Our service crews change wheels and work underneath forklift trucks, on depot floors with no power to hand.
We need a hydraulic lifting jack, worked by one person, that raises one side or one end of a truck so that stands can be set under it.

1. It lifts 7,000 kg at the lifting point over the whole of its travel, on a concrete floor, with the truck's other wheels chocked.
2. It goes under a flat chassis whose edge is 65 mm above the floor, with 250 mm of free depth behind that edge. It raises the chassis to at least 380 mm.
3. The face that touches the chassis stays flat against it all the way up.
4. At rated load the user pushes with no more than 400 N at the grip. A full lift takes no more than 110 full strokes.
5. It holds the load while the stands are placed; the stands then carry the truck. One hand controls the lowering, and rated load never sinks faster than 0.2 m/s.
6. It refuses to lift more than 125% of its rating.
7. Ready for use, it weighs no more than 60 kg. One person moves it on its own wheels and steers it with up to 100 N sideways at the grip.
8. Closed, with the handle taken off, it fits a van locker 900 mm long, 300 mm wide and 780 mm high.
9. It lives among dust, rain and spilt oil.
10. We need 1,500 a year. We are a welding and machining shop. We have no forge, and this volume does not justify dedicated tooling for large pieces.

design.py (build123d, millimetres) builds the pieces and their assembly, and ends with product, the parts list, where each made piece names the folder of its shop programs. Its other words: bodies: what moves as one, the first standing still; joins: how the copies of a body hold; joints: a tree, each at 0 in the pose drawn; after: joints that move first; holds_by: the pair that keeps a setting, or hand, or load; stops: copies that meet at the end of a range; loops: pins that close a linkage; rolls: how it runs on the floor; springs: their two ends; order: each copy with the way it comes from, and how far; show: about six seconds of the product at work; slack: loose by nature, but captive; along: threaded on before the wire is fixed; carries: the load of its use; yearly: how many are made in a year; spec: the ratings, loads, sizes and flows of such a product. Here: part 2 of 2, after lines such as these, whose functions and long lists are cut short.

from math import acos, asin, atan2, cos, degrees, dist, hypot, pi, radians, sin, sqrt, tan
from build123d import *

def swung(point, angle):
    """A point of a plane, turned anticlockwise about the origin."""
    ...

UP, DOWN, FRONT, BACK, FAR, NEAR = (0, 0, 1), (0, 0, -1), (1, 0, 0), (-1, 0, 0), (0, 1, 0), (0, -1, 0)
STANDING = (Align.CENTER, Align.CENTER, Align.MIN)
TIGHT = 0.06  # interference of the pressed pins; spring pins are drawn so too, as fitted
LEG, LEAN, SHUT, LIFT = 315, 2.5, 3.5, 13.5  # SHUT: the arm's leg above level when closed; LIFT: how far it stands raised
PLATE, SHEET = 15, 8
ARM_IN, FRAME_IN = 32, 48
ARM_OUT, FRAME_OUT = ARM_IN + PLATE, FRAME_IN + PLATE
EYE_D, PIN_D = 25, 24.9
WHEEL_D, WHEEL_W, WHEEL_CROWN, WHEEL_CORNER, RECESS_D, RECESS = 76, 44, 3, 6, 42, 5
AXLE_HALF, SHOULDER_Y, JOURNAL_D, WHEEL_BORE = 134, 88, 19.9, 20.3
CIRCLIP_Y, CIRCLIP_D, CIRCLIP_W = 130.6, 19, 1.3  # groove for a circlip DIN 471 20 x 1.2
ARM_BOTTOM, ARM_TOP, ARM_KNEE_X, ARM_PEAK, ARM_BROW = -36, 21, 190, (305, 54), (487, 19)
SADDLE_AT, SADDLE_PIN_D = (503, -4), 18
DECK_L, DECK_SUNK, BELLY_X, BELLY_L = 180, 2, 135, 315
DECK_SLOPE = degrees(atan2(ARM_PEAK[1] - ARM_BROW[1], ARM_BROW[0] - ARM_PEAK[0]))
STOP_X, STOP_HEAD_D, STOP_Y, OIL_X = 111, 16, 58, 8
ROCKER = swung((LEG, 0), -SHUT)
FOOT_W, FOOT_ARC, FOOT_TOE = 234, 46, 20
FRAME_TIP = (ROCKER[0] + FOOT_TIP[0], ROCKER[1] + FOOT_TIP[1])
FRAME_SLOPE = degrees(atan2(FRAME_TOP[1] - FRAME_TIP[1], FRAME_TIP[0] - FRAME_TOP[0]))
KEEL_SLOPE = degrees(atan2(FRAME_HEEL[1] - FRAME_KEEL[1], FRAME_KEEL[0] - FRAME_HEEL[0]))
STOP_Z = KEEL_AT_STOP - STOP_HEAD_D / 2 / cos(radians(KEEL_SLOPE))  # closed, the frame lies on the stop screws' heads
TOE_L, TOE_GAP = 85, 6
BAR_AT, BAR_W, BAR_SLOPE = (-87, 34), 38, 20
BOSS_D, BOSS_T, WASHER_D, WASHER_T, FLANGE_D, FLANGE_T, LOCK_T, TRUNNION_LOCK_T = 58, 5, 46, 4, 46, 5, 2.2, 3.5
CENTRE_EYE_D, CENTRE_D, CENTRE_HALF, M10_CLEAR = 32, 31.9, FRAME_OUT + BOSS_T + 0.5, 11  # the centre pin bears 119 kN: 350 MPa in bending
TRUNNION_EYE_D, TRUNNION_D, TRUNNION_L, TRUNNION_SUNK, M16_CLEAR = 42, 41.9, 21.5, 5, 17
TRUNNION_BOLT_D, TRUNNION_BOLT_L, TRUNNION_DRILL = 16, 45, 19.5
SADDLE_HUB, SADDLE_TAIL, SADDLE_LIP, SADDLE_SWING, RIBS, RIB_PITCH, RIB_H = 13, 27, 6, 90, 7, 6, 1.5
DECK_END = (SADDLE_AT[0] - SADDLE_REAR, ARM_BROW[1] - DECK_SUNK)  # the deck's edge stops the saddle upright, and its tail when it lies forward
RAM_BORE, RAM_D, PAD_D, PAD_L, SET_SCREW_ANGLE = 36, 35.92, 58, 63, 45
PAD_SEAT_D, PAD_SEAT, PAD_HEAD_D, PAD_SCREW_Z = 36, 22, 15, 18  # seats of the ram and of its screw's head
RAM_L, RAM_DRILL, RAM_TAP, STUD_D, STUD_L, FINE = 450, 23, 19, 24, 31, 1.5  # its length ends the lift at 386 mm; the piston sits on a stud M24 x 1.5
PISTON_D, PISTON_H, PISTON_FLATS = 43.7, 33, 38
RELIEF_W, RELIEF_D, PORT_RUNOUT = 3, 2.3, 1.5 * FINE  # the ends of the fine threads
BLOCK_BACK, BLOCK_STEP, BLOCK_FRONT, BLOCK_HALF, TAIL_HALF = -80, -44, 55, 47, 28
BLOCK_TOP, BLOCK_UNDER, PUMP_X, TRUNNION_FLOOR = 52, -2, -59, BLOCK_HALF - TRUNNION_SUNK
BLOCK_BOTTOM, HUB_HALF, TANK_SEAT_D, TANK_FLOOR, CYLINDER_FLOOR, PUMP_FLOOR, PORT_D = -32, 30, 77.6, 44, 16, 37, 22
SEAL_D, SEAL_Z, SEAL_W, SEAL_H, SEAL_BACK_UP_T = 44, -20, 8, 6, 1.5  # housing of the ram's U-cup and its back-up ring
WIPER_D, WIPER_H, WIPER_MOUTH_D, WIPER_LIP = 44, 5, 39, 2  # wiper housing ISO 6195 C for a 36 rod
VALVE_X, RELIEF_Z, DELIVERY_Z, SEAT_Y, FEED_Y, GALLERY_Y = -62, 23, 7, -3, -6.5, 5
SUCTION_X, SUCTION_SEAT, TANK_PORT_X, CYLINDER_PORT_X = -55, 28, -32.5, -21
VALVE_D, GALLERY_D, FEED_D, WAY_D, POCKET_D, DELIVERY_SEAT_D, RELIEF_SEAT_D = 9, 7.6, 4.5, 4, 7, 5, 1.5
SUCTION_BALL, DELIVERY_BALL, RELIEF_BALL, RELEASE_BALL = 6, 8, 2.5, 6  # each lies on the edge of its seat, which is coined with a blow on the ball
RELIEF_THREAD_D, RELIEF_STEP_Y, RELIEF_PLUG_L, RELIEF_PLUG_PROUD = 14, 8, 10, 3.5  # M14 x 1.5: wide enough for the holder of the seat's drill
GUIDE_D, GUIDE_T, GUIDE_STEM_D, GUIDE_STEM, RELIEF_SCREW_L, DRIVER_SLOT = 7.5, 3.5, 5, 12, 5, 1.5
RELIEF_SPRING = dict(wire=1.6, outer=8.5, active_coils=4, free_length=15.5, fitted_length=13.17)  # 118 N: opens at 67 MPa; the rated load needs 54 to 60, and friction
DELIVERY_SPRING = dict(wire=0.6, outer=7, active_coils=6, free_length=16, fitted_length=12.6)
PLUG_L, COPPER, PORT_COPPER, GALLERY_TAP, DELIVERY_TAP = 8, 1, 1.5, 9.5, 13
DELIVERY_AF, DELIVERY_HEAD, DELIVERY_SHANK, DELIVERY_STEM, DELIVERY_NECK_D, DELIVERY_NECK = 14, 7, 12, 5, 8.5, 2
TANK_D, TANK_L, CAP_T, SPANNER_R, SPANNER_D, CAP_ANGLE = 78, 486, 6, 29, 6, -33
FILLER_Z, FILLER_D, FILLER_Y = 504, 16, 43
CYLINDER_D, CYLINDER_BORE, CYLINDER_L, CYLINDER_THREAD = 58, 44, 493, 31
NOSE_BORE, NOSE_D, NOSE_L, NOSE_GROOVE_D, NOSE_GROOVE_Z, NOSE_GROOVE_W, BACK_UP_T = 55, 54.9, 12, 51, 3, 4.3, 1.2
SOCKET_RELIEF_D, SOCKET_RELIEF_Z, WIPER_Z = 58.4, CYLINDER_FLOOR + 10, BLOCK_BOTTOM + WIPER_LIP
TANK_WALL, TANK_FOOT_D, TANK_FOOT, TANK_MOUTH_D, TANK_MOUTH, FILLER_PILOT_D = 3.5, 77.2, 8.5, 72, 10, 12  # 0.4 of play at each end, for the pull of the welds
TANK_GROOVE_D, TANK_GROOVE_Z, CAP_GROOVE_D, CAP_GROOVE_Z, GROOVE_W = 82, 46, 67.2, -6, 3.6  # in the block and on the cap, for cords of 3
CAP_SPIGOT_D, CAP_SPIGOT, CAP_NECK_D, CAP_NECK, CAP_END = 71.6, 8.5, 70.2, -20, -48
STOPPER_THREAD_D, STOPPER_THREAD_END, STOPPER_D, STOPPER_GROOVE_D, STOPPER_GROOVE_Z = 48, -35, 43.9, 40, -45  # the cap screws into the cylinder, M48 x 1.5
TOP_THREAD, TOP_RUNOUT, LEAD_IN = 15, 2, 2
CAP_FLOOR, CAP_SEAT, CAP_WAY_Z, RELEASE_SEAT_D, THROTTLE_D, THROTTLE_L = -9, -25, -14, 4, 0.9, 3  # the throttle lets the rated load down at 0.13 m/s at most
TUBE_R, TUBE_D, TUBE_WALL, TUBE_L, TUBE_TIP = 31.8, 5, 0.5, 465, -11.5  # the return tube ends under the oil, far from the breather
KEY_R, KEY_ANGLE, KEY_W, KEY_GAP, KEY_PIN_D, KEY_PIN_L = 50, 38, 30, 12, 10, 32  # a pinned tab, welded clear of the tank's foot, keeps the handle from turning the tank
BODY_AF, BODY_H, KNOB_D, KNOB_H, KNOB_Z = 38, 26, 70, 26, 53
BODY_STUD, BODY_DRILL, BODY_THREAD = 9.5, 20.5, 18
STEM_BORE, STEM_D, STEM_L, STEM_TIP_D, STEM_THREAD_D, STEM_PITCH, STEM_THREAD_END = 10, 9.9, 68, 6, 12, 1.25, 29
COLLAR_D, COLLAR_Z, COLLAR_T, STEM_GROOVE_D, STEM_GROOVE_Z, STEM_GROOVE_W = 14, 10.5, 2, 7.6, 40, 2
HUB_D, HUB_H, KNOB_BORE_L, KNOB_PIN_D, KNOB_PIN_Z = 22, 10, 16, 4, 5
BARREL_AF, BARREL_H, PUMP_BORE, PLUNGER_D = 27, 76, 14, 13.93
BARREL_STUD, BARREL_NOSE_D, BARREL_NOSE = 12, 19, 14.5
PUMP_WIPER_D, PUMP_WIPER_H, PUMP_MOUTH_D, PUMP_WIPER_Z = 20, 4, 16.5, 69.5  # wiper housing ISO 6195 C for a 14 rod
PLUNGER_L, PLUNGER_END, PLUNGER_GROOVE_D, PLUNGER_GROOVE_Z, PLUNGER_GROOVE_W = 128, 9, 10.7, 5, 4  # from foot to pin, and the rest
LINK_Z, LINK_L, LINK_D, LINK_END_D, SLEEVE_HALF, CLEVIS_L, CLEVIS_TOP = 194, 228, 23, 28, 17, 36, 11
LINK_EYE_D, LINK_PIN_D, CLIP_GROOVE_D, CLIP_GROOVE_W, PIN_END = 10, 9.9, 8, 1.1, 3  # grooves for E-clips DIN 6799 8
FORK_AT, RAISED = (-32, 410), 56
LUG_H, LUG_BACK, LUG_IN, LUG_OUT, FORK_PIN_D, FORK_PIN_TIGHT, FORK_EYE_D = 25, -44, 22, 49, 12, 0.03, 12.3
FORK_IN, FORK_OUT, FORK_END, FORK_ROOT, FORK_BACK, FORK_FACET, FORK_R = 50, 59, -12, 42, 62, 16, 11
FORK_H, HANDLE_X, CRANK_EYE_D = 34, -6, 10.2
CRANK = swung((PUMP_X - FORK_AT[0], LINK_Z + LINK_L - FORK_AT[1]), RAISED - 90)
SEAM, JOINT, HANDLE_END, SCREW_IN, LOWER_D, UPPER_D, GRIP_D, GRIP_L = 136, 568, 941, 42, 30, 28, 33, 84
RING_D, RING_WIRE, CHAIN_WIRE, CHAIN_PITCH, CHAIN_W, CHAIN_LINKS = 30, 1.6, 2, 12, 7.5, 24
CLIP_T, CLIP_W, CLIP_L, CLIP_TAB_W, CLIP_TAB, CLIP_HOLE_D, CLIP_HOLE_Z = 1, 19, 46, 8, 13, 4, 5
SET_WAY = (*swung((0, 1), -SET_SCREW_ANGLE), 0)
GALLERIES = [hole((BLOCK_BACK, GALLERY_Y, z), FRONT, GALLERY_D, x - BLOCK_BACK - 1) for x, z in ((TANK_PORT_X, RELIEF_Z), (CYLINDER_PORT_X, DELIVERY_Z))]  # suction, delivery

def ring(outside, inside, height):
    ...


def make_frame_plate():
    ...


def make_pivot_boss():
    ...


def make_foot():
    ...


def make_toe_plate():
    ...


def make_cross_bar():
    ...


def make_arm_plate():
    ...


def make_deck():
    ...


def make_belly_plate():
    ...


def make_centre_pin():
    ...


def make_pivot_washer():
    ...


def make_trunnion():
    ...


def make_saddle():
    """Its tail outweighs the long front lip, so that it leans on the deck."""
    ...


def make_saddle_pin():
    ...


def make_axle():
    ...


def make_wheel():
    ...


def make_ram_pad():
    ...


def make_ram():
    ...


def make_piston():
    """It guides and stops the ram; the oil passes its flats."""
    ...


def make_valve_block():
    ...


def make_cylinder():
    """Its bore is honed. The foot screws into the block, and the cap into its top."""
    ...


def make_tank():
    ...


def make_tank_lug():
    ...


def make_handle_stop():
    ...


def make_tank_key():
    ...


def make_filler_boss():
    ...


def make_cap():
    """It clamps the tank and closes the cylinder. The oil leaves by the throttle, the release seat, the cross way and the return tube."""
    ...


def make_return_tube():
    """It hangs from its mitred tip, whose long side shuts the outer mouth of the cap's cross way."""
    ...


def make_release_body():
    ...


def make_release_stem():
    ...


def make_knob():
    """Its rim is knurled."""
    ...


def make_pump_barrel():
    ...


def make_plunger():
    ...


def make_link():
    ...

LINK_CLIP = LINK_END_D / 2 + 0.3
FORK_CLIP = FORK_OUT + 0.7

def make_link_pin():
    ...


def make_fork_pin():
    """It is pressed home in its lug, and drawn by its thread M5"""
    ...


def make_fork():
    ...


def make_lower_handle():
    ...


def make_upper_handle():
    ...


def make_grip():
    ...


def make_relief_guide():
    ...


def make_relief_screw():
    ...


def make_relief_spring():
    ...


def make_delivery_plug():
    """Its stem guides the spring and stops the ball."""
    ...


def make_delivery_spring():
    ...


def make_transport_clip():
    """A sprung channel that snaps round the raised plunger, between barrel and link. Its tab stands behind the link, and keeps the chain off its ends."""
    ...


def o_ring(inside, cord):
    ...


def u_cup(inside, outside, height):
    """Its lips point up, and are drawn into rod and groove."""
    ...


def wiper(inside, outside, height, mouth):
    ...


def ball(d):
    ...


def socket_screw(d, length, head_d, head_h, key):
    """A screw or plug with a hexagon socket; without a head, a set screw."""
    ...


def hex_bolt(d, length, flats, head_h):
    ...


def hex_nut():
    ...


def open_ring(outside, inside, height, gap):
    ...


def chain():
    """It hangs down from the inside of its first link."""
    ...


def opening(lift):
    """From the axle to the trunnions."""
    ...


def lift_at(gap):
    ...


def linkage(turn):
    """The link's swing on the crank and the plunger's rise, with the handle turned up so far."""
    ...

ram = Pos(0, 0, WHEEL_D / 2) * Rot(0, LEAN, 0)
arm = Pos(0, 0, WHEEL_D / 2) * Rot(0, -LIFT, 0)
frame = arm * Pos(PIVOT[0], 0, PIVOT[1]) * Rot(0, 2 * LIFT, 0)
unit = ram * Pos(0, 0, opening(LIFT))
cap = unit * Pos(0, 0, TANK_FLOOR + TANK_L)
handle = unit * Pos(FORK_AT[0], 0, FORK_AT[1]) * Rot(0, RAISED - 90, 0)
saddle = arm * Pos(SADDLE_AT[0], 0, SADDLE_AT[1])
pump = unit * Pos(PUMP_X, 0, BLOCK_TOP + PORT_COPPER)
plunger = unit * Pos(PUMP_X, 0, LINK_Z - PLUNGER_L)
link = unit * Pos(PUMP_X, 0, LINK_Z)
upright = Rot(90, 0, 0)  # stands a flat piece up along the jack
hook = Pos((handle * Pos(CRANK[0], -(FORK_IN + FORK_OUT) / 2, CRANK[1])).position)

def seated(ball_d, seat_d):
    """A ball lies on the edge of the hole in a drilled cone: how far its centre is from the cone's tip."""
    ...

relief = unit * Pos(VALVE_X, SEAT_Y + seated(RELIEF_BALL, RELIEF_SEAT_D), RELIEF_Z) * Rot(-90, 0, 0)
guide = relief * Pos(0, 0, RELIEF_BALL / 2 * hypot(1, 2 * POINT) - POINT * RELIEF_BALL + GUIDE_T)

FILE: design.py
delivery = unit * Pos(VALVE_X, SEAT_Y + seated(DELIVERY_BALL, DELIVERY_SEAT_D), DELIVERY_Z) * Rot(-90, 0, 0)
delivery_spring = unit * Pos(VALVE_X, TAIL_HALF + COPPER - DELIVERY_SHANK, DELIVERY_Z) * upright
suction = unit * Pos(SUCTION_X, GALLERY_Y, SUCTION_SEAT + seated(SUCTION_BALL, WAY_D))

release = cap * Pos(0, 0, CAP_SEAT + seated(RELEASE_BALL, RELEASE_SEAT_D))
stem = release * Pos(0, 0, RELEASE_BALL / 2)
plug_seats = [unit * Pos(VALVE_X, TAIL_HALF, DELIVERY_Z) * Rot(-90, 0, 0), unit * Pos(0, -FILLER_Y, FILLER_Z) * upright]
nose_groove, stopper_groove = unit * Pos(0, 0, CYLINDER_FLOOR + NOSE_GROOVE_Z), cap * Pos(0, 0, STOPPER_GROOVE_Z)
key = unit * Pos(0, 0, BLOCK_TOP + KEY_GAP) * Rot(0, 0, KEY_ANGLE)
handle_screws = [handle * Pos(HANDLE_X + LOWER_D / 2, 0, z) * Rot(0, 90, 0) for z in (SEAM + SCREW_IN, JOINT - SCREW_IN)]
link_pins = [link * Pos(0, 0, z) for z in (0, LINK_L)]


def sides(place, y, x=0, z=0):
    """The near and the far place of a pair, each with its z pointing outward."""
    return [place * Pos(x, side * y, z) * Rot(-90 * side, 0, 0) for side in (-1, 1)]


if __name__ == "__main__":
    frame_plate, arm_plate, wheel, trunnion, tank_lug = make_frame_plate(), make_arm_plate(), make_wheel(), make_trunnion(), make_tank_lug()
    e_clip, trunnion_y = open_ring(16, CLIP_GROOVE_D, 1, 6.6), TRUNNION_FLOOR + TRUNNION_L
    ring_centre = hook * Pos(0, 0, -CRANK_EYE_D / 2 - sqrt((RING_D - RING_WIRE) ** 2 - (FORK_OUT - FORK_IN) ** 2) / 2 + 0.05)
    chain_top = ring_centre * Pos(0, 0, RING_WIRE / 2 - RING_D / 2 + 0.1)
    assembly = Compound(children=[
        ram * Pos(0, 0, PAD_SEAT) * make_ram(),  # Ram-1
        ram * Pos(0, 0, PAD_SEAT + RAM_L) * Rot(0, 0, 90) * make_piston(),  # Piston-1
        ram * upright * make_ram_pad(),  # Ram pad-1
        ram * Pos(0, 0, PAD_SCREW_Z) * Rot(180, 0, 0) * socket_screw(8, 20, 14, 4.4, 5),  # Ram screw-1
        ram * Rot(0, 180 + SET_SCREW_ANGLE, 0) * Pos(0, 0, PIN_D / 2 + 20) * socket_screw(10, 20, 0, 0, 5),  # Axle screw-1
        ram * upright * make_axle(),  # Axle-1
        *[place * wheel for place in sides(ram, SHOULDER_Y + 0.1 + WHEEL_W / 2)],  # Wheel

        *[place * ring(37, 21, 3) for place in sides(ram, CIRCLIP_Y - 3)],  # Wheel washer
        *[place * open_ring(24, CIRCLIP_D, 1.2, 3) for place in sides(ram, CIRCLIP_Y)],  # Circlip
        *[arm * Pos(0, y, 0) * upright * arm_plate for y in (-ARM_IN, ARM_OUT)],  # Arm plate

        arm * Pos(DECK_END[0], 0, DECK_END[1]) * Rot(0, DECK_SLOPE, 0) * Pos(-DECK_L, 0, -SHEET) * make_deck(),  # Deck-1
        arm * Pos(BELLY_X, 0, ARM_BOTTOM + DECK_SUNK) * make_belly_plate(),  # Belly plate-1
        *[place * Rot(0, 0, side * KEEL_SLOPE) * hex_nut() for side, place in zip((-1, 1), sides(arm, ARM_OUT, STOP_X, STOP_Z))],  # Stop nut
        *[place * socket_screw(10, 30, STOP_HEAD_D, 10, 8) for place in sides(arm, STOP_Y, STOP_X, STOP_Z)],  # Stop screw
        saddle * upright * make_saddle(),  # Saddle-1
        saddle * upright * make_saddle_pin(),  # Saddle pin-1
        *[frame * Pos(0, y, 0) * upright * frame_plate for y in (-FRAME_IN, FRAME_OUT)],  # Frame plate
        *[place * make_pivot_boss() for place in sides(frame, FRAME_OUT)],  # Pivot boss
        frame * Pos(ROCKER[0], 0, ROCKER[1]) * Rot(0, -FOOT_ARC / 2, 0) * make_foot(),  # Foot-1
        frame * Pos(FRAME_TIP[0], 0, FRAME_TIP[1]) * Rot(0, FRAME_SLOPE, 0) * Pos(-TOE_L - TOE_GAP, 0, -SHEET) * make_toe_plate(),  # Toe plate-1
        frame * Pos(BAR_AT[0], 0, BAR_AT[1]) * Rot(0, -BAR_SLOPE, 0) * Pos(0, 0, -PLATE) * make_cross_bar(),  # Cross bar-1
        frame * upright * make_centre_pin(),  # Centre pin-1
        *[place * make_pivot_washer() for place in sides(frame, CENTRE_HALF)],  # Pivot washer
        *[place * ring(18, 10.2, LOCK_T) for place in sides(frame, CENTRE_HALF + WASHER_T)],  # Lock washer
        *[place * hex_bolt(10, 25, 16, 6.4) for place in sides(frame, CENTRE_HALF + WASHER_T + LOCK_T)],  # Pivot bolt
        *[place * trunnion for place in sides(unit, trunnion_y)],  # Trunnion
        *[place * ring(27.4, 16.2, TRUNNION_LOCK_T) for place in sides(unit, trunnion_y + FLANGE_T)],  # Trunnion washer
        *[place * hex_bolt(TRUNNION_BOLT_D, TRUNNION_BOLT_L, 24, 10) for place in sides(unit, trunnion_y + FLANGE_T + TRUNNION_LOCK_T)],  # Trunnion bolt
        unit * make_valve_block(),  # Valve block-1
        unit * Pos(0, 0, SEAL_Z + SEAL_BACK_UP_T) * u_cup(RAM_BORE, SEAL_D, SEAL_H),  # Ram seal-1
        unit * Pos(0, 0, SEAL_Z) * ring(SEAL_D, RAM_BORE, SEAL_BACK_UP_T),  # Ram back-up ring-1
        unit * Pos(0, 0, WIPER_Z + WIPER_H) * Rot(180, 0, 0) * wiper(RAM_D, WIPER_D, WIPER_H, WIPER_MOUTH_D),  # Ram wiper-1
        *[unit * Pos(gallery["at"]) * Rot(0, 90, 0) * Cylinder(5, PLUG_L, align=STANDING) for gallery in GALLERIES],  # Gallery plug
        suction * ball(SUCTION_BALL),  # Suction ball-1
        delivery * ball(DELIVERY_BALL),  # Delivery ball-1
        delivery_spring * make_delivery_spring(),  # Delivery spring-1
        relief * ball(RELIEF_BALL),  # Relief ball-1
        guide * make_relief_guide(),  # Relief guide-1
        guide * make_relief_spring(),  # Relief spring-1
        guide * Pos(0, 0, RELIEF_SPRING["fitted_length"]) * make_relief_screw(),  # Relief screw-1
        *[place * ring(14, 10.2, COPPER) for place in plug_seats],  # Plug ring
        unit * Pos(VALVE_X, TAIL_HALF + RELIEF_PLUG_PROUD, RELIEF_Z) * Rot(-90, 0, 0) * socket_screw(RELIEF_THREAD_D, RELIEF_PLUG_L, 0, 0, 7),  # Relief plug-1
        plug_seats[0] * Pos(0, 0, COPPER) * make_delivery_plug(),  # Delivery plug-1
        plug_seats[1] * Pos(0, 0, COPPER) * socket_screw(10, PLUG_L, 14, 3, 5),  # Filler plug-1
        unit * Pos(0, 0, CYLINDER_FLOOR) * make_cylinder(),  # Cylinder-1
        nose_groove * Pos(0, 0, (NOSE_GROOVE_W - BACK_UP_T) / 2) * o_ring(50, 2.5),  # Cylinder seal-1
        nose_groove * Pos(0, 0, NOSE_GROOVE_W - BACK_UP_T) * ring(NOSE_BORE, NOSE_GROOVE_D, BACK_UP_T),  # Cylinder back-up ring-1
        stopper_groove * Pos(0, 0, (NOSE_GROOVE_W - BACK_UP_T) / 2) * o_ring(39.5, 2.5),  # Cylinder top seal-1
        stopper_groove * Pos(0, 0, NOSE_GROOVE_W - BACK_UP_T) * ring(CYLINDER_BORE, STOPPER_GROOVE_D, BACK_UP_T),  # Cylinder top back-up ring-1
        unit * Pos(0, 0, TANK_FLOOR) * make_tank(),  # Tank-1
        unit * Pos(0, 0, TANK_GROOVE_Z + GROOVE_W / 2) * o_ring(77, 3),  # Tank seal-1
        *[unit * Pos(0, 0, FORK_AT[1]) * Rot(turn, 0, 0) * Pos(0, 0, -LUG_H / 2) * tank_lug for turn in (180, 0)],  # Tank lug
        unit * Pos(0, 0, FORK_AT[1] + LUG_H) * make_handle_stop(),  # Handle stop-1
        key * make_tank_key(),  # Tank key-1
        key * Pos(KEY_R, 0, SHEET - KEY_PIN_L) * ring(KEY_PIN_D + TIGHT, 6, KEY_PIN_L),  # Key pin-1
        unit * Pos(0, 0, FILLER_Z) * upright * make_filler_boss(),  # Filler boss-1
        unit * Pos((CYLINDER_D / 2 + TANK_D / 2 - TANK_WALL) / 2, 0, TANK_FLOOR) * Cylinder(2.5, 3, align=STANDING),  # Magnet-1
        cap * Rot(0, 0, CAP_ANGLE) * make_cap(),  # Cap-1
        cap * Pos(0, 0, CAP_GROOVE_Z + GROOVE_W / 2) * o_ring(67, 3),  # Cap seal-1
        cap * Rot(0, 0, CAP_ANGLE) * Pos(0, TUBE_R, TUBE_TIP) * make_return_tube(),  # Return tube-1
        release * ball(RELEASE_BALL),  # Release ball-1
        *[place * ring(27, 22.2, PORT_COPPER) for place in (pump * Pos(0, 0, -PORT_COPPER), cap * Pos(0, 0, CAP_T))],  # Port ring
        cap * Pos(0, 0, CAP_T + PORT_COPPER) * Rot(0, 0, CAP_ANGLE) * make_release_body(),  # Release body-1
        stem * make_release_stem(),  # Release stem-1
        stem * Pos(0, 0, STEM_GROOVE_Z + STEM_GROOVE_W / 2) * o_ring(7.5, 1.5),  # Stem seal-1
        stem * Pos(0, 0, KNOB_Z) * make_knob(),  # Knob-1
        stem * Pos(0, HUB_D / 2 - 1, KNOB_Z + KNOB_PIN_Z) * upright * ring(KNOB_PIN_D + TIGHT, 2.4, HUB_D - 2),  # Knob pin-1
        pump * make_pump_barrel(),  # Pump barrel-1
        pump * Pos(0, 0, PUMP_WIPER_Z) * wiper(PLUNGER_D, PUMP_WIPER_D, PUMP_WIPER_H, PUMP_MOUTH_D),  # Pump wiper-1
        plunger * make_plunger(),  # Plunger-1
        plunger * Pos(0, 0, PLUNGER_GROOVE_Z + (PLUNGER_GROOVE_W - BACK_UP_T) / 2) * o_ring(10.5, 2),  # Plunger seal-1
        plunger * Pos(0, 0, PLUNGER_GROOVE_Z + PLUNGER_GROOVE_W - BACK_UP_T) * ring(PLUNGER_D, PLUNGER_GROOVE_D, BACK_UP_T),  # Plunger back-up ring-1
        link * make_link(),  # Link-1
        *[place * upright * make_link_pin() for place in link_pins],  # Link pin
        *[place * make_fork_pin() for place in sides(unit, 0, *FORK_AT)],  # Fork pin
        *[place * e_clip for place in sides(link_pins[0], LINK_CLIP) + sides(link_pins[1], LINK_CLIP) + sides(unit, FORK_CLIP, *FORK_AT)],  # E-clip
        handle * make_fork(),  # Fork-1
        handle * Pos(HANDLE_X, 0, 0) * make_lower_handle(),  # Lower handle-1
        handle * Pos(HANDLE_X, 0, 0) * make_upper_handle(),  # Upper handle-1
        *[place * ring(9.2, 5.1, 1.2) for place in handle_screws],  # Handle washer
        *[place * Pos(0, 0, 1.2) * hex_bolt(5, 30, 8, 3.5) for place in handle_screws],  # Handle screw
        handle * Pos(HANDLE_X, 0, HANDLE_END) * make_grip(),  # Grip-1
        ring_centre * Rot(0, 90, 0) * o_ring(RING_D - RING_WIRE, RING_WIRE),  # Ring-1
        chain_top * chain(),  # Chain-1
        chain_top * Pos(0, CLIP_T / 2, -CHAIN_LINKS * CHAIN_PITCH + CLIP_HOLE_Z - CLIP_TAB - CLIP_HOLE_D / 2 + 0.3) * upright * make_transport_clip(),  # Transport clip-1
    ])


FULL = PAD_SEAT + RAM_L - CYLINDER_FLOOR  # the opening at which the piston lands
STROKE = [opening(0) - opening(LIFT), FULL - opening(LIFT)]
CRANK_L, CRANK_ANGLE = hypot(*CRANK), degrees(atan2(-CRANK[0], CRANK[1]))
LOWEST_PIN = (FORK_AT[0] - PUMP_X, FORK_AT[1] - PUMP_FLOOR - PLUNGER_L)  # the plunger bottoms
HANDLE_LOW = degrees(acos((CRANK_L**2 + hypot(*LOWEST_PIN) ** 2 - LINK_L**2) / (2 * CRANK_L * hypot(*LOWEST_PIN))) - atan2(LOWEST_PIN[1], LOWEST_PIN[0])) + CRANK_ANGLE
FORK_EDGE = (FORK_ROOT, HANDLE_X + FORK_H / 2)  # it meets the stop on the tank
HANDLE_HIGH = degrees(acos((FORK_AT[0] - LUG_BACK) / hypot(*FORK_EDGE)) - atan2(FORK_EDGE[1], FORK_EDGE[0]))
PUMP = [HANDLE_LOW - RAISED, HANDLE_HIGH - RAISED]
OPEN = (CAP_T + PORT_COPPER - BODY_STUD - CAP_SEAT - seated(RELEASE_BALL, RELEASE_SEAT_D) - RELEASE_BALL / 2 - COLLAR_Z - COLLAR_T) / STEM_PITCH * 360
SUCTION_LIFT, RELIEF_LIFT, RELEASE_LIFT = 4.6, RELIEF_SPRING["fitted_length"] - GUIDE_STEM, OPEN / 360 * STEM_PITCH
DELIVERY_LIFT = TAIL_HALF + COPPER - DELIVERY_SHANK - DELIVERY_STEM - SEAT_Y - seated(DELIVERY_BALL, DELIVERY_SEAT_D) - DELIVERY_BALL / 2
PLUMB = 3 - PUMP[0]
RATED, HAND, RELIEF_BAR = 68700, 400, 670
TOP_REACH = swung(SADDLE_AT, lift_at(FULL))[0]  # the load's lever at full height, where the ram works hardest
YELLOW = "#dba040 paint"


def at(place, x=0, y=0, z=0):
    return list((place * Pos(x, y, z)).position)


def way(place, direction):
    return list((place * Pos(direction)).position - place.position)


def copies(*names, count=1):
    return [f"{name}-{k + 1}" for name in names for k in range(count)]


def made(names, material, finish, *threads):
    return {name: {"folder": name.lower().replace(" ", "_"), "material": material, "finish": finish, "threads": list(threads)} for name in names.split(", ")}


def bought(name, what, material, finish, **more):
    return {name: {"bought": what, "material": material, "finish": finish, **more}}


def thread(male, d, pitch, z0, z1, x=0, y=0):
    return {"male": male, "d": d, "pitch": pitch, "from": [x, y, z0], "to": [x, y, z1]}


def tapped(d, pitch, mouth, along, depth):
    return {"male": False, "d": d, "pitch": pitch, "from": mouth, "to": list(Vector(mouth) + Vector(along) * depth)}


def put(names, direction=None, travel=0, **more):
    return {"put": names.split(", "), **({"from": direction, "travel": travel} if direction else {}), **more}


def both(name, travel):
    return [put(f"{name}-1", NEAR, travel), put(f"{name}-2", FAR, travel)]


def group(name, *steps):
    return {"group": name, "steps": list(steps)}


def flow(inlet, outlet, valve, lift, clear=2, **first):
    return {"of": "hydraulic oil", "bar": RELIEF_BAR, "in": inlet, "out": outlet, "open": {**first, valve: lift}, "shut": {valve: 0}, "bore": clear}

def raised(share):
    """So much of the full height: the saddle stays level, as under a load, and the wheels roll toward the foot."""
    stroke = STROKE[0] + share * (STROKE[1] - STROKE[0])
    lift = lift_at(opening(LIFT) + stroke)
    roll = 2 * LEG * (cos(radians(SHUT + LIFT)) - cos(radians(SHUT + lift))) + radians(lift - LIFT) * WHEEL_D / 2
    return {"stroke": stroke, "saddle": max(lift, 0), "roll": roll}

def pumping(strokes):
    for k in range(1, strokes + 1):
        yield {"move": {"pump": PUMP[0], "chain": PLUMB, **raised(k / strokes)}, "seconds": 0.6}
        yield {"move": {"pump": 0, "chain": 0}, "seconds": 0.4}


S355, C45, ALLOY, FREE = "structural steel S355", "steel C45", "alloy steel 42CrMo4", "free-cutting steel 11SMnPb30"
TOUGH, IRON = "wear steel 450 HB", "cast iron"
ZINC, NBR, PU, PTFE = "zinc steel", ("rubber NBR", "black rubber"), ("TPU", "blue plastic"), ("PTFE", "white plastic")
up, down, back, along = way(unit, UP), way(unit, DOWN), way(unit, BACK), way(handle, UP)
in_tank, in_pump, in_cylinder = at(unit, y=CYLINDER_D / 2 + 3, z=BLOCK_TOP), at(pump), at(unit, y=RAM_BORE / 2 + 2, z=BLOCK_TOP)

# The 0.87 litres of hydraulic oil, ISO VG 22, go in last and are no piece here
product = {
    "name": "Hydraulic forklift service jack, 7,000 kg",
    "yearly": 1500,
    "pieces": {
        **made("Frame plate, Belly plate", TOUGH, YELLOW), **made("Arm plate", TOUGH, YELLOW, thread(False, 10, 1.5, 0, PLATE, STOP_X, STOP_Z)),
        **made("Pivot boss, Foot, Toe plate, Cross bar, Deck, Tank, Tank lug, Handle stop, Tank key, Filler boss, Lower handle, Upper handle, Link", S355, YELLOW),
        **made("Centre pin", ALLOY, "blackened steel"), **made("Trunnion, Saddle pin, Link pin, Fork pin", ALLOY, ZINC), **made("Pivot washer", S355, ZINC),
        **made("Transport clip", "spring steel", ZINC), **made("Return tube", "mild steel S235", "steel"),
        **made("Axle, Fork", ALLOY, YELLOW), **made("Ram pad", C45, YELLOW),
        **made("Saddle", ALLOY, "#c0302a paint"), **made("Wheel", "PA6", "black plastic"), **made("Grip", "rubber", "black rubber"),
        **made("Ram", C45, "chrome", thread(True, STUD_D, FINE, RAM_L + RELIEF_W, RAM_L + STUD_L)),
        **made("Piston", IRON, "cast iron", thread(False, STUD_D, FINE, 0, PISTON_H)),
        **made("Valve block", S355, YELLOW, thread(False, CYLINDER_D, FINE, SOCKET_RELIEF_Z + RELIEF_W, TANK_FLOOR), thread(False, PORT_D, FINE, PUMP_FLOOR + PORT_RUNOUT, BLOCK_TOP, PUMP_X),
               tapped(10, 1, (VALVE_X, TAIL_HALF, DELIVERY_Z), NEAR, DELIVERY_TAP), tapped(RELIEF_THREAD_D, FINE, (VALVE_X, TAIL_HALF, RELIEF_Z), NEAR, TAIL_HALF - RELIEF_STEP_Y - PORT_RUNOUT),
               *[tapped(10, 1, gallery["at"], FRONT, GALLERY_TAP) for gallery in GALLERIES],
               *[tapped(TRUNNION_BOLT_D, FINE, (0, side * TRUNNION_FLOOR, 0), (0, -side, 0), TRUNNION_DRILL - PORT_RUNOUT) for side in (-1, 1)]),
        **made("Cylinder", ALLOY, "steel", thread(True, CYLINDER_D, FINE, NOSE_L, CYLINDER_THREAD), thread(False, STOPPER_THREAD_D, FINE, CYLINDER_L - TOP_THREAD, CYLINDER_L)),
        **made("Cap", ALLOY, YELLOW, thread(True, STOPPER_THREAD_D, FINE, STOPPER_THREAD_END, CAP_NECK - RELIEF_W), thread(False, PORT_D, FINE, CAP_FLOOR + PORT_RUNOUT, CAP_T)),
        **made("Release body", FREE, "chrome", thread(True, PORT_D, FINE, -BODY_STUD, -RELIEF_W), thread(False, STEM_THREAD_D, STEM_PITCH, -BODY_STUD, BODY_THREAD - BODY_STUD)),
        **made("Release stem", C45, ZINC, thread(True, STEM_THREAD_D, STEM_PITCH, COLLAR_Z + COLLAR_T + RELIEF_W, STEM_THREAD_END)),
        **made("Knob", "aluminium 6061-T6", "aluminium"),
        **made("Pump barrel", ALLOY, YELLOW, thread(True, PORT_D, FINE, -BARREL_STUD, -RELIEF_W)), **made("Plunger", C45, "chrome"),
        **made("Relief guide", FREE, "steel"), **made("Relief screw", FREE, "steel", thread(True, RELIEF_THREAD_D, FINE, 0, RELIEF_SCREW_L)),
        **made("Delivery plug", ALLOY, ZINC, thread(True, 10, 1, -DELIVERY_SHANK, -DELIVERY_NECK)), **made("Relief spring, Delivery spring", "spring steel", "steel"),
        "Ram screw": {"bought": "ISO7380 M8x20"}, "Axle screw": {"bought": "ISO4026 M10x20", "finish": "blackened steel"},
        "Stop screw": {"bought": "ISO4762 M10x30", "finish": ZINC}, "Stop nut": {"bought": "ISO4032 M10", "finish": YELLOW},
        "Pivot bolt": {"bought": "ISO4017 M10x25", "finish": ZINC},
        **bought("Trunnion bolt", "hexagon bolt ISO 8676 M16x1.5 x 45, class 10.9", "steel", ZINC, threads=[thread(True, TRUNNION_BOLT_D, FINE, 0, -TRUNNION_BOLT_L)]),
        "Handle screw": {"bought": "ISO4017 M5x30", "finish": ZINC}, "Wheel washer": {"bought": "ISO7089 M20", "finish": ZINC}, "E-clip": {"bought": "DIN6799 8", "finish": "blackened steel"},
        "Suction ball": {"bought": "BALL 6"}, "Delivery ball": {"bought": "BALL 8"}, "Relief ball": {"bought": "BALL 2.5"}, "Release ball": {"bought": "BALL 6"},
        "Magnet": {"bought": "MAGNET 5x3"},
        **bought("Ram seal", "polyurethane U-cup rod seal 36 x 44 x 6, 95 Shore A", *PU), **bought("Ram back-up ring", "scarf-cut back-up ring 36 x 44 x 1.5", "acetal (POM)", "white plastic", flexible=True),
        **bought("Cylinder seal", "ORING 50x2.5", *NBR), **bought("Cylinder top seal", "ORING 39.5x2.5", *NBR), **bought("Plunger seal", "ORING 10.5x2", *NBR),  # these three of 90 Shore A
        **bought("Tank seal", "ORING 77x3", *NBR), **bought("Cap seal", "ORING 67x3", *NBR), **bought("Stem seal", "ORING 7.5x1.5", *NBR),
        **bought("Cylinder back-up ring", "scarf-cut back-up ring 51 x 55 x 1.2", *PTFE), **bought("Cylinder top back-up ring", "scarf-cut back-up ring 40 x 44 x 1.2", *PTFE),
        **bought("Plunger back-up ring", "scarf-cut back-up ring 10.7 x 14 x 1.2", *PTFE),
        **bought("Ram wiper", "rod wiper 36 x 44 x 5", *NBR), **bought("Pump wiper", "rod wiper 14 x 20 x 4", *NBR),
        **bought("Port ring", "sealing ring DIN 7603 A 22 x 27", "copper", "copper"), **bought("Plug ring", "sealing ring DIN 7603 A 10 x 14", "copper", "copper"),
        **bought("Gallery plug", "taper screw plug DIN 906 M10x1, coated with sealant", "steel", YELLOW, threads=[thread(True, 10, 1, 0, PLUG_L)]),  # fitted after washing; its socket is filled and painted over
        **bought("Relief plug", "taper screw plug DIN 906 M14x1.5, coated with sealant", "steel", ZINC, threads=[thread(True, RELIEF_THREAD_D, FINE, 0, -RELIEF_PLUG_L)]),
        **bought("Filler plug", "breather screw plug M10x1", "steel", YELLOW, threads=[thread(True, 10, 1, 0, -PLUG_L)]),
        **bought("Lock washer", "spring lock washer DIN 127 B10", "spring steel", ZINC), **bought("Handle washer", "spring lock washer DIN 127 B5", "spring steel", ZINC),
        **bought("Trunnion washer", "spring lock washer DIN 127 B16", "spring steel", ZINC),
        **bought("Knob pin", "spring pin ISO 8752 4 x 20", "spring steel", "steel"), **bought("Key pin", "spring pin ISO 8752 10 x 32", "spring steel", "steel"),
        **bought("Circlip", "circlip DIN 471 20 x 1.2", "spring steel", "blackened steel"),
        **bought("Ring", "split ring 30 x 1.6", "spring steel", ZINC), **bought("Chain", "link chain DIN 5685 A 2 x 12, 24 links", "steel", ZINC),
    },
    "bodies": {  # centre pin, link pins and wheel washers are free to turn in their places
        "ram": copies("Ram", "Piston", "Ram pad", "Ram screw", "Axle screw", "Axle") + copies("Wheel washer", "Circlip", count=2),
        "near wheel": ["Wheel-1"], "far wheel": ["Wheel-2"],
        "arm": copies("Deck", "Belly plate", "Saddle pin") + copies("Arm plate", "Stop nut", "Stop screw", count=2),
        "saddle": ["Saddle-1"],
        "frame": copies("Foot", "Toe plate", "Cross bar", "Centre pin") + copies("Frame plate", "Pivot boss", "Pivot washer", "Lock washer", "Pivot bolt", count=2),
        "cylinder": copies("Valve block", "Ram seal", "Ram back-up ring", "Ram wiper", "Delivery spring", "Delivery plug", "Relief spring", "Relief screw", "Relief plug", "Cylinder", "Tank",
                           "Cylinder seal", "Cylinder back-up ring", "Cylinder top seal", "Cylinder top back-up ring", "Tank seal", "Handle stop", "Tank key", "Key pin",
                           "Filler boss", "Filler plug", "Magnet", "Cap", "Cap seal", "Return tube", "Release body", "Pump barrel", "Pump wiper")
        + copies("Trunnion", "Trunnion washer", "Trunnion bolt", "Gallery plug", "Plug ring", "Tank lug", "Port ring", "Fork pin", count=2) + ["E-clip-5", "E-clip-6"],
        "handle": copies("Fork", "Lower handle", "Upper handle", "Grip") + copies("Handle washer", "Handle screw", count=2),
        "link": ["Link-1"] + copies("Link pin", count=2) + copies("E-clip", count=4),
        "plunger": copies("Plunger", "Plunger seal", "Plunger back-up ring"),
        "knob": copies("Release stem", "Stem seal", "Knob", "Knob pin"),
        "suction ball": ["Suction ball-1"], "delivery ball": ["Delivery ball-1"], "relief ball": copies("Relief ball", "Relief guide"), "release ball": ["Release ball-1"],
        "chain": copies("Ring", "Chain", "Transport clip"),
    },
    # The welds are MIG fillets, and the return tube is soft-soldered in before the cap is painted; no bead is drawn
    # Piston, ram screw, axle screw and relief screw go in with thread-locker, which is no join here
    "joins": [
        *[[f"{between}-1", plate, "weld"] for plate in copies("Arm plate", count=2) for between in ("Deck", "Belly plate")],
        *[[f"{between}-1", plate, "weld"] for plate in copies("Frame plate", count=2) for between in ("Foot", "Toe plate", "Cross bar")],
        *[join for k in (1, 2) for join in ([f"Pivot boss-{k}", f"Frame plate-{k}", "weld"], [f"Tank lug-{k}", "Tank-1", "weld"],
                                            [f"Fork pin-{k}", f"Tank lug-{k}", "press"], [f"Circlip-{k}", "Axle-1", "snap"])],
        *[[piece, "Tank-1", "weld"] for piece in copies("Handle stop", "Tank key", "Filler boss")], ["Return tube-1", "Cap-1", "solder"],
        ["Saddle pin-1", "Arm plate-1", "press"], ["Key pin-1", "Tank key-1", "press"], ["Key pin-1", "Valve block-1", "press"], ["Magnet-1", "Valve block-1", "magnet"],
        ["Knob pin-1", "Knob-1", "press"], ["Knob pin-1", "Release stem-1", "press"], ["Grip-1", "Upper handle-1", "press"],
        ["Chain-1", "Ring-1", "linked"], ["Transport clip-1", "Chain-1", "linked"],
    ],
    "joints": [
        {"name": "stroke", "type": "slide", "on": "ram", "moves": "cylinder", "at": at(unit), "axis": up, "range": STROKE,
         "holds_by": ["Release stem-1", "Release ball-1"]},  # no friction holds the load, but the oil that this pair and the delivery ball trap
        {"name": "lift", "type": "hinge", "on": "ram", "moves": "arm", "at": at(ram), "axis": NEAR, "range": [-LIFT, lift_at(FULL) - LIFT]},
        {"name": "scissors", "type": "hinge", "on": "arm", "moves": "frame", "at": at(frame), "axis": FAR, "range": [-2 * LIFT, 2 * (lift_at(FULL) - LIFT)]},
        {"name": "saddle", "type": "hinge", "on": "arm", "moves": "saddle", "at": at(saddle), "axis": FAR, "range": [0, SADDLE_SWING], "holds_by": "hand"},
        *[{"name": wheel, "type": "hinge", "on": "ram", "moves": wheel, "at": at(ram, y=side * (SHOULDER_Y + WHEEL_W / 2)), "axis": FAR} for side, wheel in ((-1, "near wheel"), (1, "far wheel"))],
        {"name": "pump", "type": "hinge", "on": "cylinder", "moves": "handle", "at": at(handle), "axis": FAR, "range": PUMP, "holds_by": "posed",  # it sinks unless the clip is on
         "after": {"chain": PLUMB}},
        {"name": "link", "type": "hinge", "on": "handle", "moves": "link", "at": at(link, z=LINK_L), "axis": FAR, "range": sorted(linkage(turn)[0] for turn in PUMP)},
        {"name": "plunger", "type": "slide", "on": "cylinder", "moves": "plunger", "at": at(plunger), "axis": up, "range": [linkage(turn)[1] for turn in PUMP]},
        {"name": "release", "type": "screw", "on": "cylinder", "moves": "knob", "at": at(stem), "axis": up, "pitch": STEM_PITCH, "range": [0, OPEN]},
        {"name": "release valve", "type": "slide", "on": "cylinder", "moves": "release ball", "at": at(release), "axis": up, "range": [0, RELEASE_LIFT], "after": {"release": OPEN}, "holds_by": "load"},
        {"name": "suction valve", "type": "slide", "on": "cylinder", "moves": "suction ball", "at": at(suction), "axis": up, "range": [0, SUCTION_LIFT], "holds_by": "load"},
        {"name": "delivery valve", "type": "slide", "on": "cylinder", "moves": "delivery ball", "at": at(delivery), "axis": FAR, "range": [0, DELIVERY_LIFT], "holds_by": "load"},
        {"name": "relief valve", "type": "slide", "on": "cylinder", "moves": "relief ball", "at": at(relief), "axis": FAR, "range": [0, RELIEF_LIFT], "holds_by": "load"},
        {"name": "chain", "type": "hinge", "on": "handle", "moves": "chain", "at": at(hook), "axis": FAR, "slack": True},
    ],
    "loops": [{"between": ["frame", "cylinder"], "at": at(unit), "axis": FAR}, {"between": ["link", "plunger"], "at": at(link), "axis": FAR}],
    "rolls": {"along": FRONT, "wheels": [["near wheel", "Wheel-1"], ["far wheel", "Wheel-2"]]},  # to be moved, it is tipped back off its foot
    "stops": [
        {"joint": "stroke", "at": STROKE[0], "between": ["Frame plate-1", "Stop screw-1"]}, {"joint": "stroke", "at": STROKE[1], "between": ["Piston-1", "Valve block-1"]},
        {"joint": "pump", "at": PUMP[0], "between": ["Plunger-1", "Valve block-1"]}, {"joint": "pump", "at": PUMP[1], "between": ["Fork-1", "Handle stop-1"]},
        *[{"joint": "saddle", "at": angle, "between": ["Saddle-1", "Deck-1"]} for angle in (0, SADDLE_SWING)],
        {"joint": "release", "at": 0, "between": ["Release stem-1", "Release ball-1"]}, {"joint": "release", "at": OPEN, "between": ["Release stem-1", "Release body-1"]},
        {"joint": "release valve", "at": 0, "between": ["Release ball-1", "Cap-1"]}, {"joint": "release valve", "at": RELEASE_LIFT, "between": ["Release ball-1", "Release stem-1"]},
        *[{"joint": f"{valve} valve", "at": 0, "between": [f"{valve.title()} ball-1", "Valve block-1"]} for valve in ("suction", "delivery", "relief")],
        {"joint": "suction valve", "at": SUCTION_LIFT, "between": ["Suction ball-1", "Pump barrel-1"]},
        {"joint": "delivery valve", "at": DELIVERY_LIFT, "between": ["Delivery ball-1", "Delivery plug-1"]},
        {"joint": "relief valve", "at": RELIEF_LIFT, "between": ["Relief guide-1", "Relief screw-1"]},
    ],
    "springs": [
        {"copy": "Relief spring-1", "from": ["relief ball", at(guide)], "to": ["cylinder", at(guide, z=RELIEF_SPRING["fitted_length"])]},
        {"copy": "Delivery spring-1", "from": ["cylinder", at(delivery_spring)], "to": ["delivery ball", at(delivery_spring, z=DELIVERY_SPRING["fitted_length"])]},
    ],
    "order": [
        group("arm", put("Arm plate-1"), put("Deck-1, Belly plate-1", FAR, 10), put("Arm plate-2", FAR, 10), *both("Stop nut", 10), *both("Stop screw", 40),
              put("Saddle-1", way(arm, FRONT), 80), put("Saddle pin-1", NEAR, 100)),
        group("frame", put("Frame plate-1"), put("Cross bar-1, Toe plate-1", FAR, 10), put("Frame plate-2", FAR, 10), *both("Pivot boss", 10), put("Foot-1", way(frame, DOWN), 40)),
        group("tank", put("Tank-1"), *both("Tank lug", 30), put("Handle stop-1", back, 15), put("Tank key-1", way(key, FRONT), 15), put("Filler boss-1", NEAR, 10)),
        group("ram", put("Ram-1"), put("Piston-1", up, 45)),
        group("cylinder", put("Cylinder-1"), put("Cylinder back-up ring-1", in_place="opened"), put("Cylinder seal-1", down, 10)),
        group("cap", put("Cap-1"), put("Return tube-1", down, 15), put("Cylinder top back-up ring-1", in_place="opened"), put("Cylinder top seal-1", down, 480), put("Cap seal-1", down, 480)),
        group("release", put("Release stem-1"), put("Stem seal-1", up, 32), put("Release body-1", up, 60), put("Knob-1", up, 20), put("Knob pin-1", NEAR, 25)),
        group("plunger", put("Plunger-1"), put("Plunger back-up ring-1", in_place="opened"), put("Plunger seal-1", down, 10)),
        group("power unit", put("Valve block-1"), put("Gallery plug-1, Gallery plug-2", back, 15), put("Delivery ball-1, Relief ball-1", FAR, 35), put("Delivery spring-1, Relief guide-1", FAR, 35),
              put("Relief spring-1", FAR, 35), put("Relief screw-1", FAR, 20), put("Plug ring-1", FAR, 5), put("Delivery plug-1", FAR, 20), put("Relief plug-1", FAR, 12),
              put("Ram back-up ring-1", in_place="opened"), put("Ram seal-1", up, 75), put("Ram wiper-1", down, 10), put("Tank seal-1", up, 10), put("@ram", up, 280), put("@cylinder", up, 320),
              put("Magnet-1", up, 490), put("@tank", up, 490), put("Key pin-1", up, 35), put("@cap", up, 490), put("Release ball-1", up, 35), put("Port ring-2", up, 5), put("@release", up, 30),
              put("Plug ring-2", NEAR, 5), put("Filler plug-1", NEAR, 12), put("Suction ball-1", up, 25), put("Port ring-1", up, 5), put("Pump barrel-1", up, 20),
              put("Pump wiper-1", up, 10), put("@plunger", up, 70), put("Ram pad-1", down, 15), put("Ram screw-1", down, 70)),
        put("@arm"), put("@frame", UP, 200), put("Centre pin-1", NEAR, 140), *both("Pivot washer", 5), *both("Lock washer", 5), *both("Pivot bolt", 30),
        put("@power unit", up, 330), put("Axle-1", NEAR, 200), put("Axle screw-1", way(ram, (-SET_WAY[0], 0, -SET_WAY[1])), 25),
        *both("Trunnion", 30), *both("Trunnion washer", 5), *both("Trunnion bolt", 50), *both("Wheel", 50), *both("Wheel washer", 15), *both("Circlip", 10),
        put("Link-1", up, 30), put("Link pin-1", NEAR, 40), put("Fork-1", along, 80), *both("Fork pin", 35), put("Link pin-2", NEAR, 80),
        put("E-clip-1, E-clip-2, E-clip-3, E-clip-4, E-clip-5, E-clip-6", back, 16),
        put("Lower handle-1", along, 80), put("Upper handle-1", along, 80), put("Grip-1", along, 90),
        put("Handle washer-1, Handle washer-2", way(handle, FRONT), 5), put("Handle screw-1, Handle screw-2", way(handle, FRONT), 35),
        put("Ring-1", in_place="opened"), put("Transport clip-1", NEAR, 30), put("Chain-1", in_place="opened"),  # its last link is opened for the clip
    ],
    "show": [{"move": {"release": OPEN}, "seconds": 0.6}, {"move": raised(0), "seconds": 0.9}, {"move": {"release": 0}, "seconds": 0.6}, *pumping(4)],
    "carries": [{"on": ["Saddle-1"], "newtons": RATED}],
    "spec": {
        "grams": 52000,
        "work": [{"drive": "pump", "by": "arm", "out": "plunger", "travel": 30, "newtons": 10100},
                 {"drive": "stroke", "by": "fluid", "out": "lift", "travel": 40, "newtons": RATED * TOP_REACH, "rated": RELIEF_BAR / 10 * pi * RAM_D**2 / 4}],
        "loads": [{"joint": "pump", "newtons": HAND}, *[{"in": copy, "bar": RELIEF_BAR} for copy in copies("Cylinder", "Pump barrel")]],
        "flows": [flow(in_tank, in_pump, "suction valve", SUCTION_LIFT), flow(in_pump, in_cylinder, "delivery valve", DELIVERY_LIFT),
                  flow(in_pump, in_tank, "relief valve", RELIEF_LIFT, 0.5), flow(in_cylinder, in_tank, "release valve", RELEASE_LIFT, 0.8, release=OPEN)],
    },
}
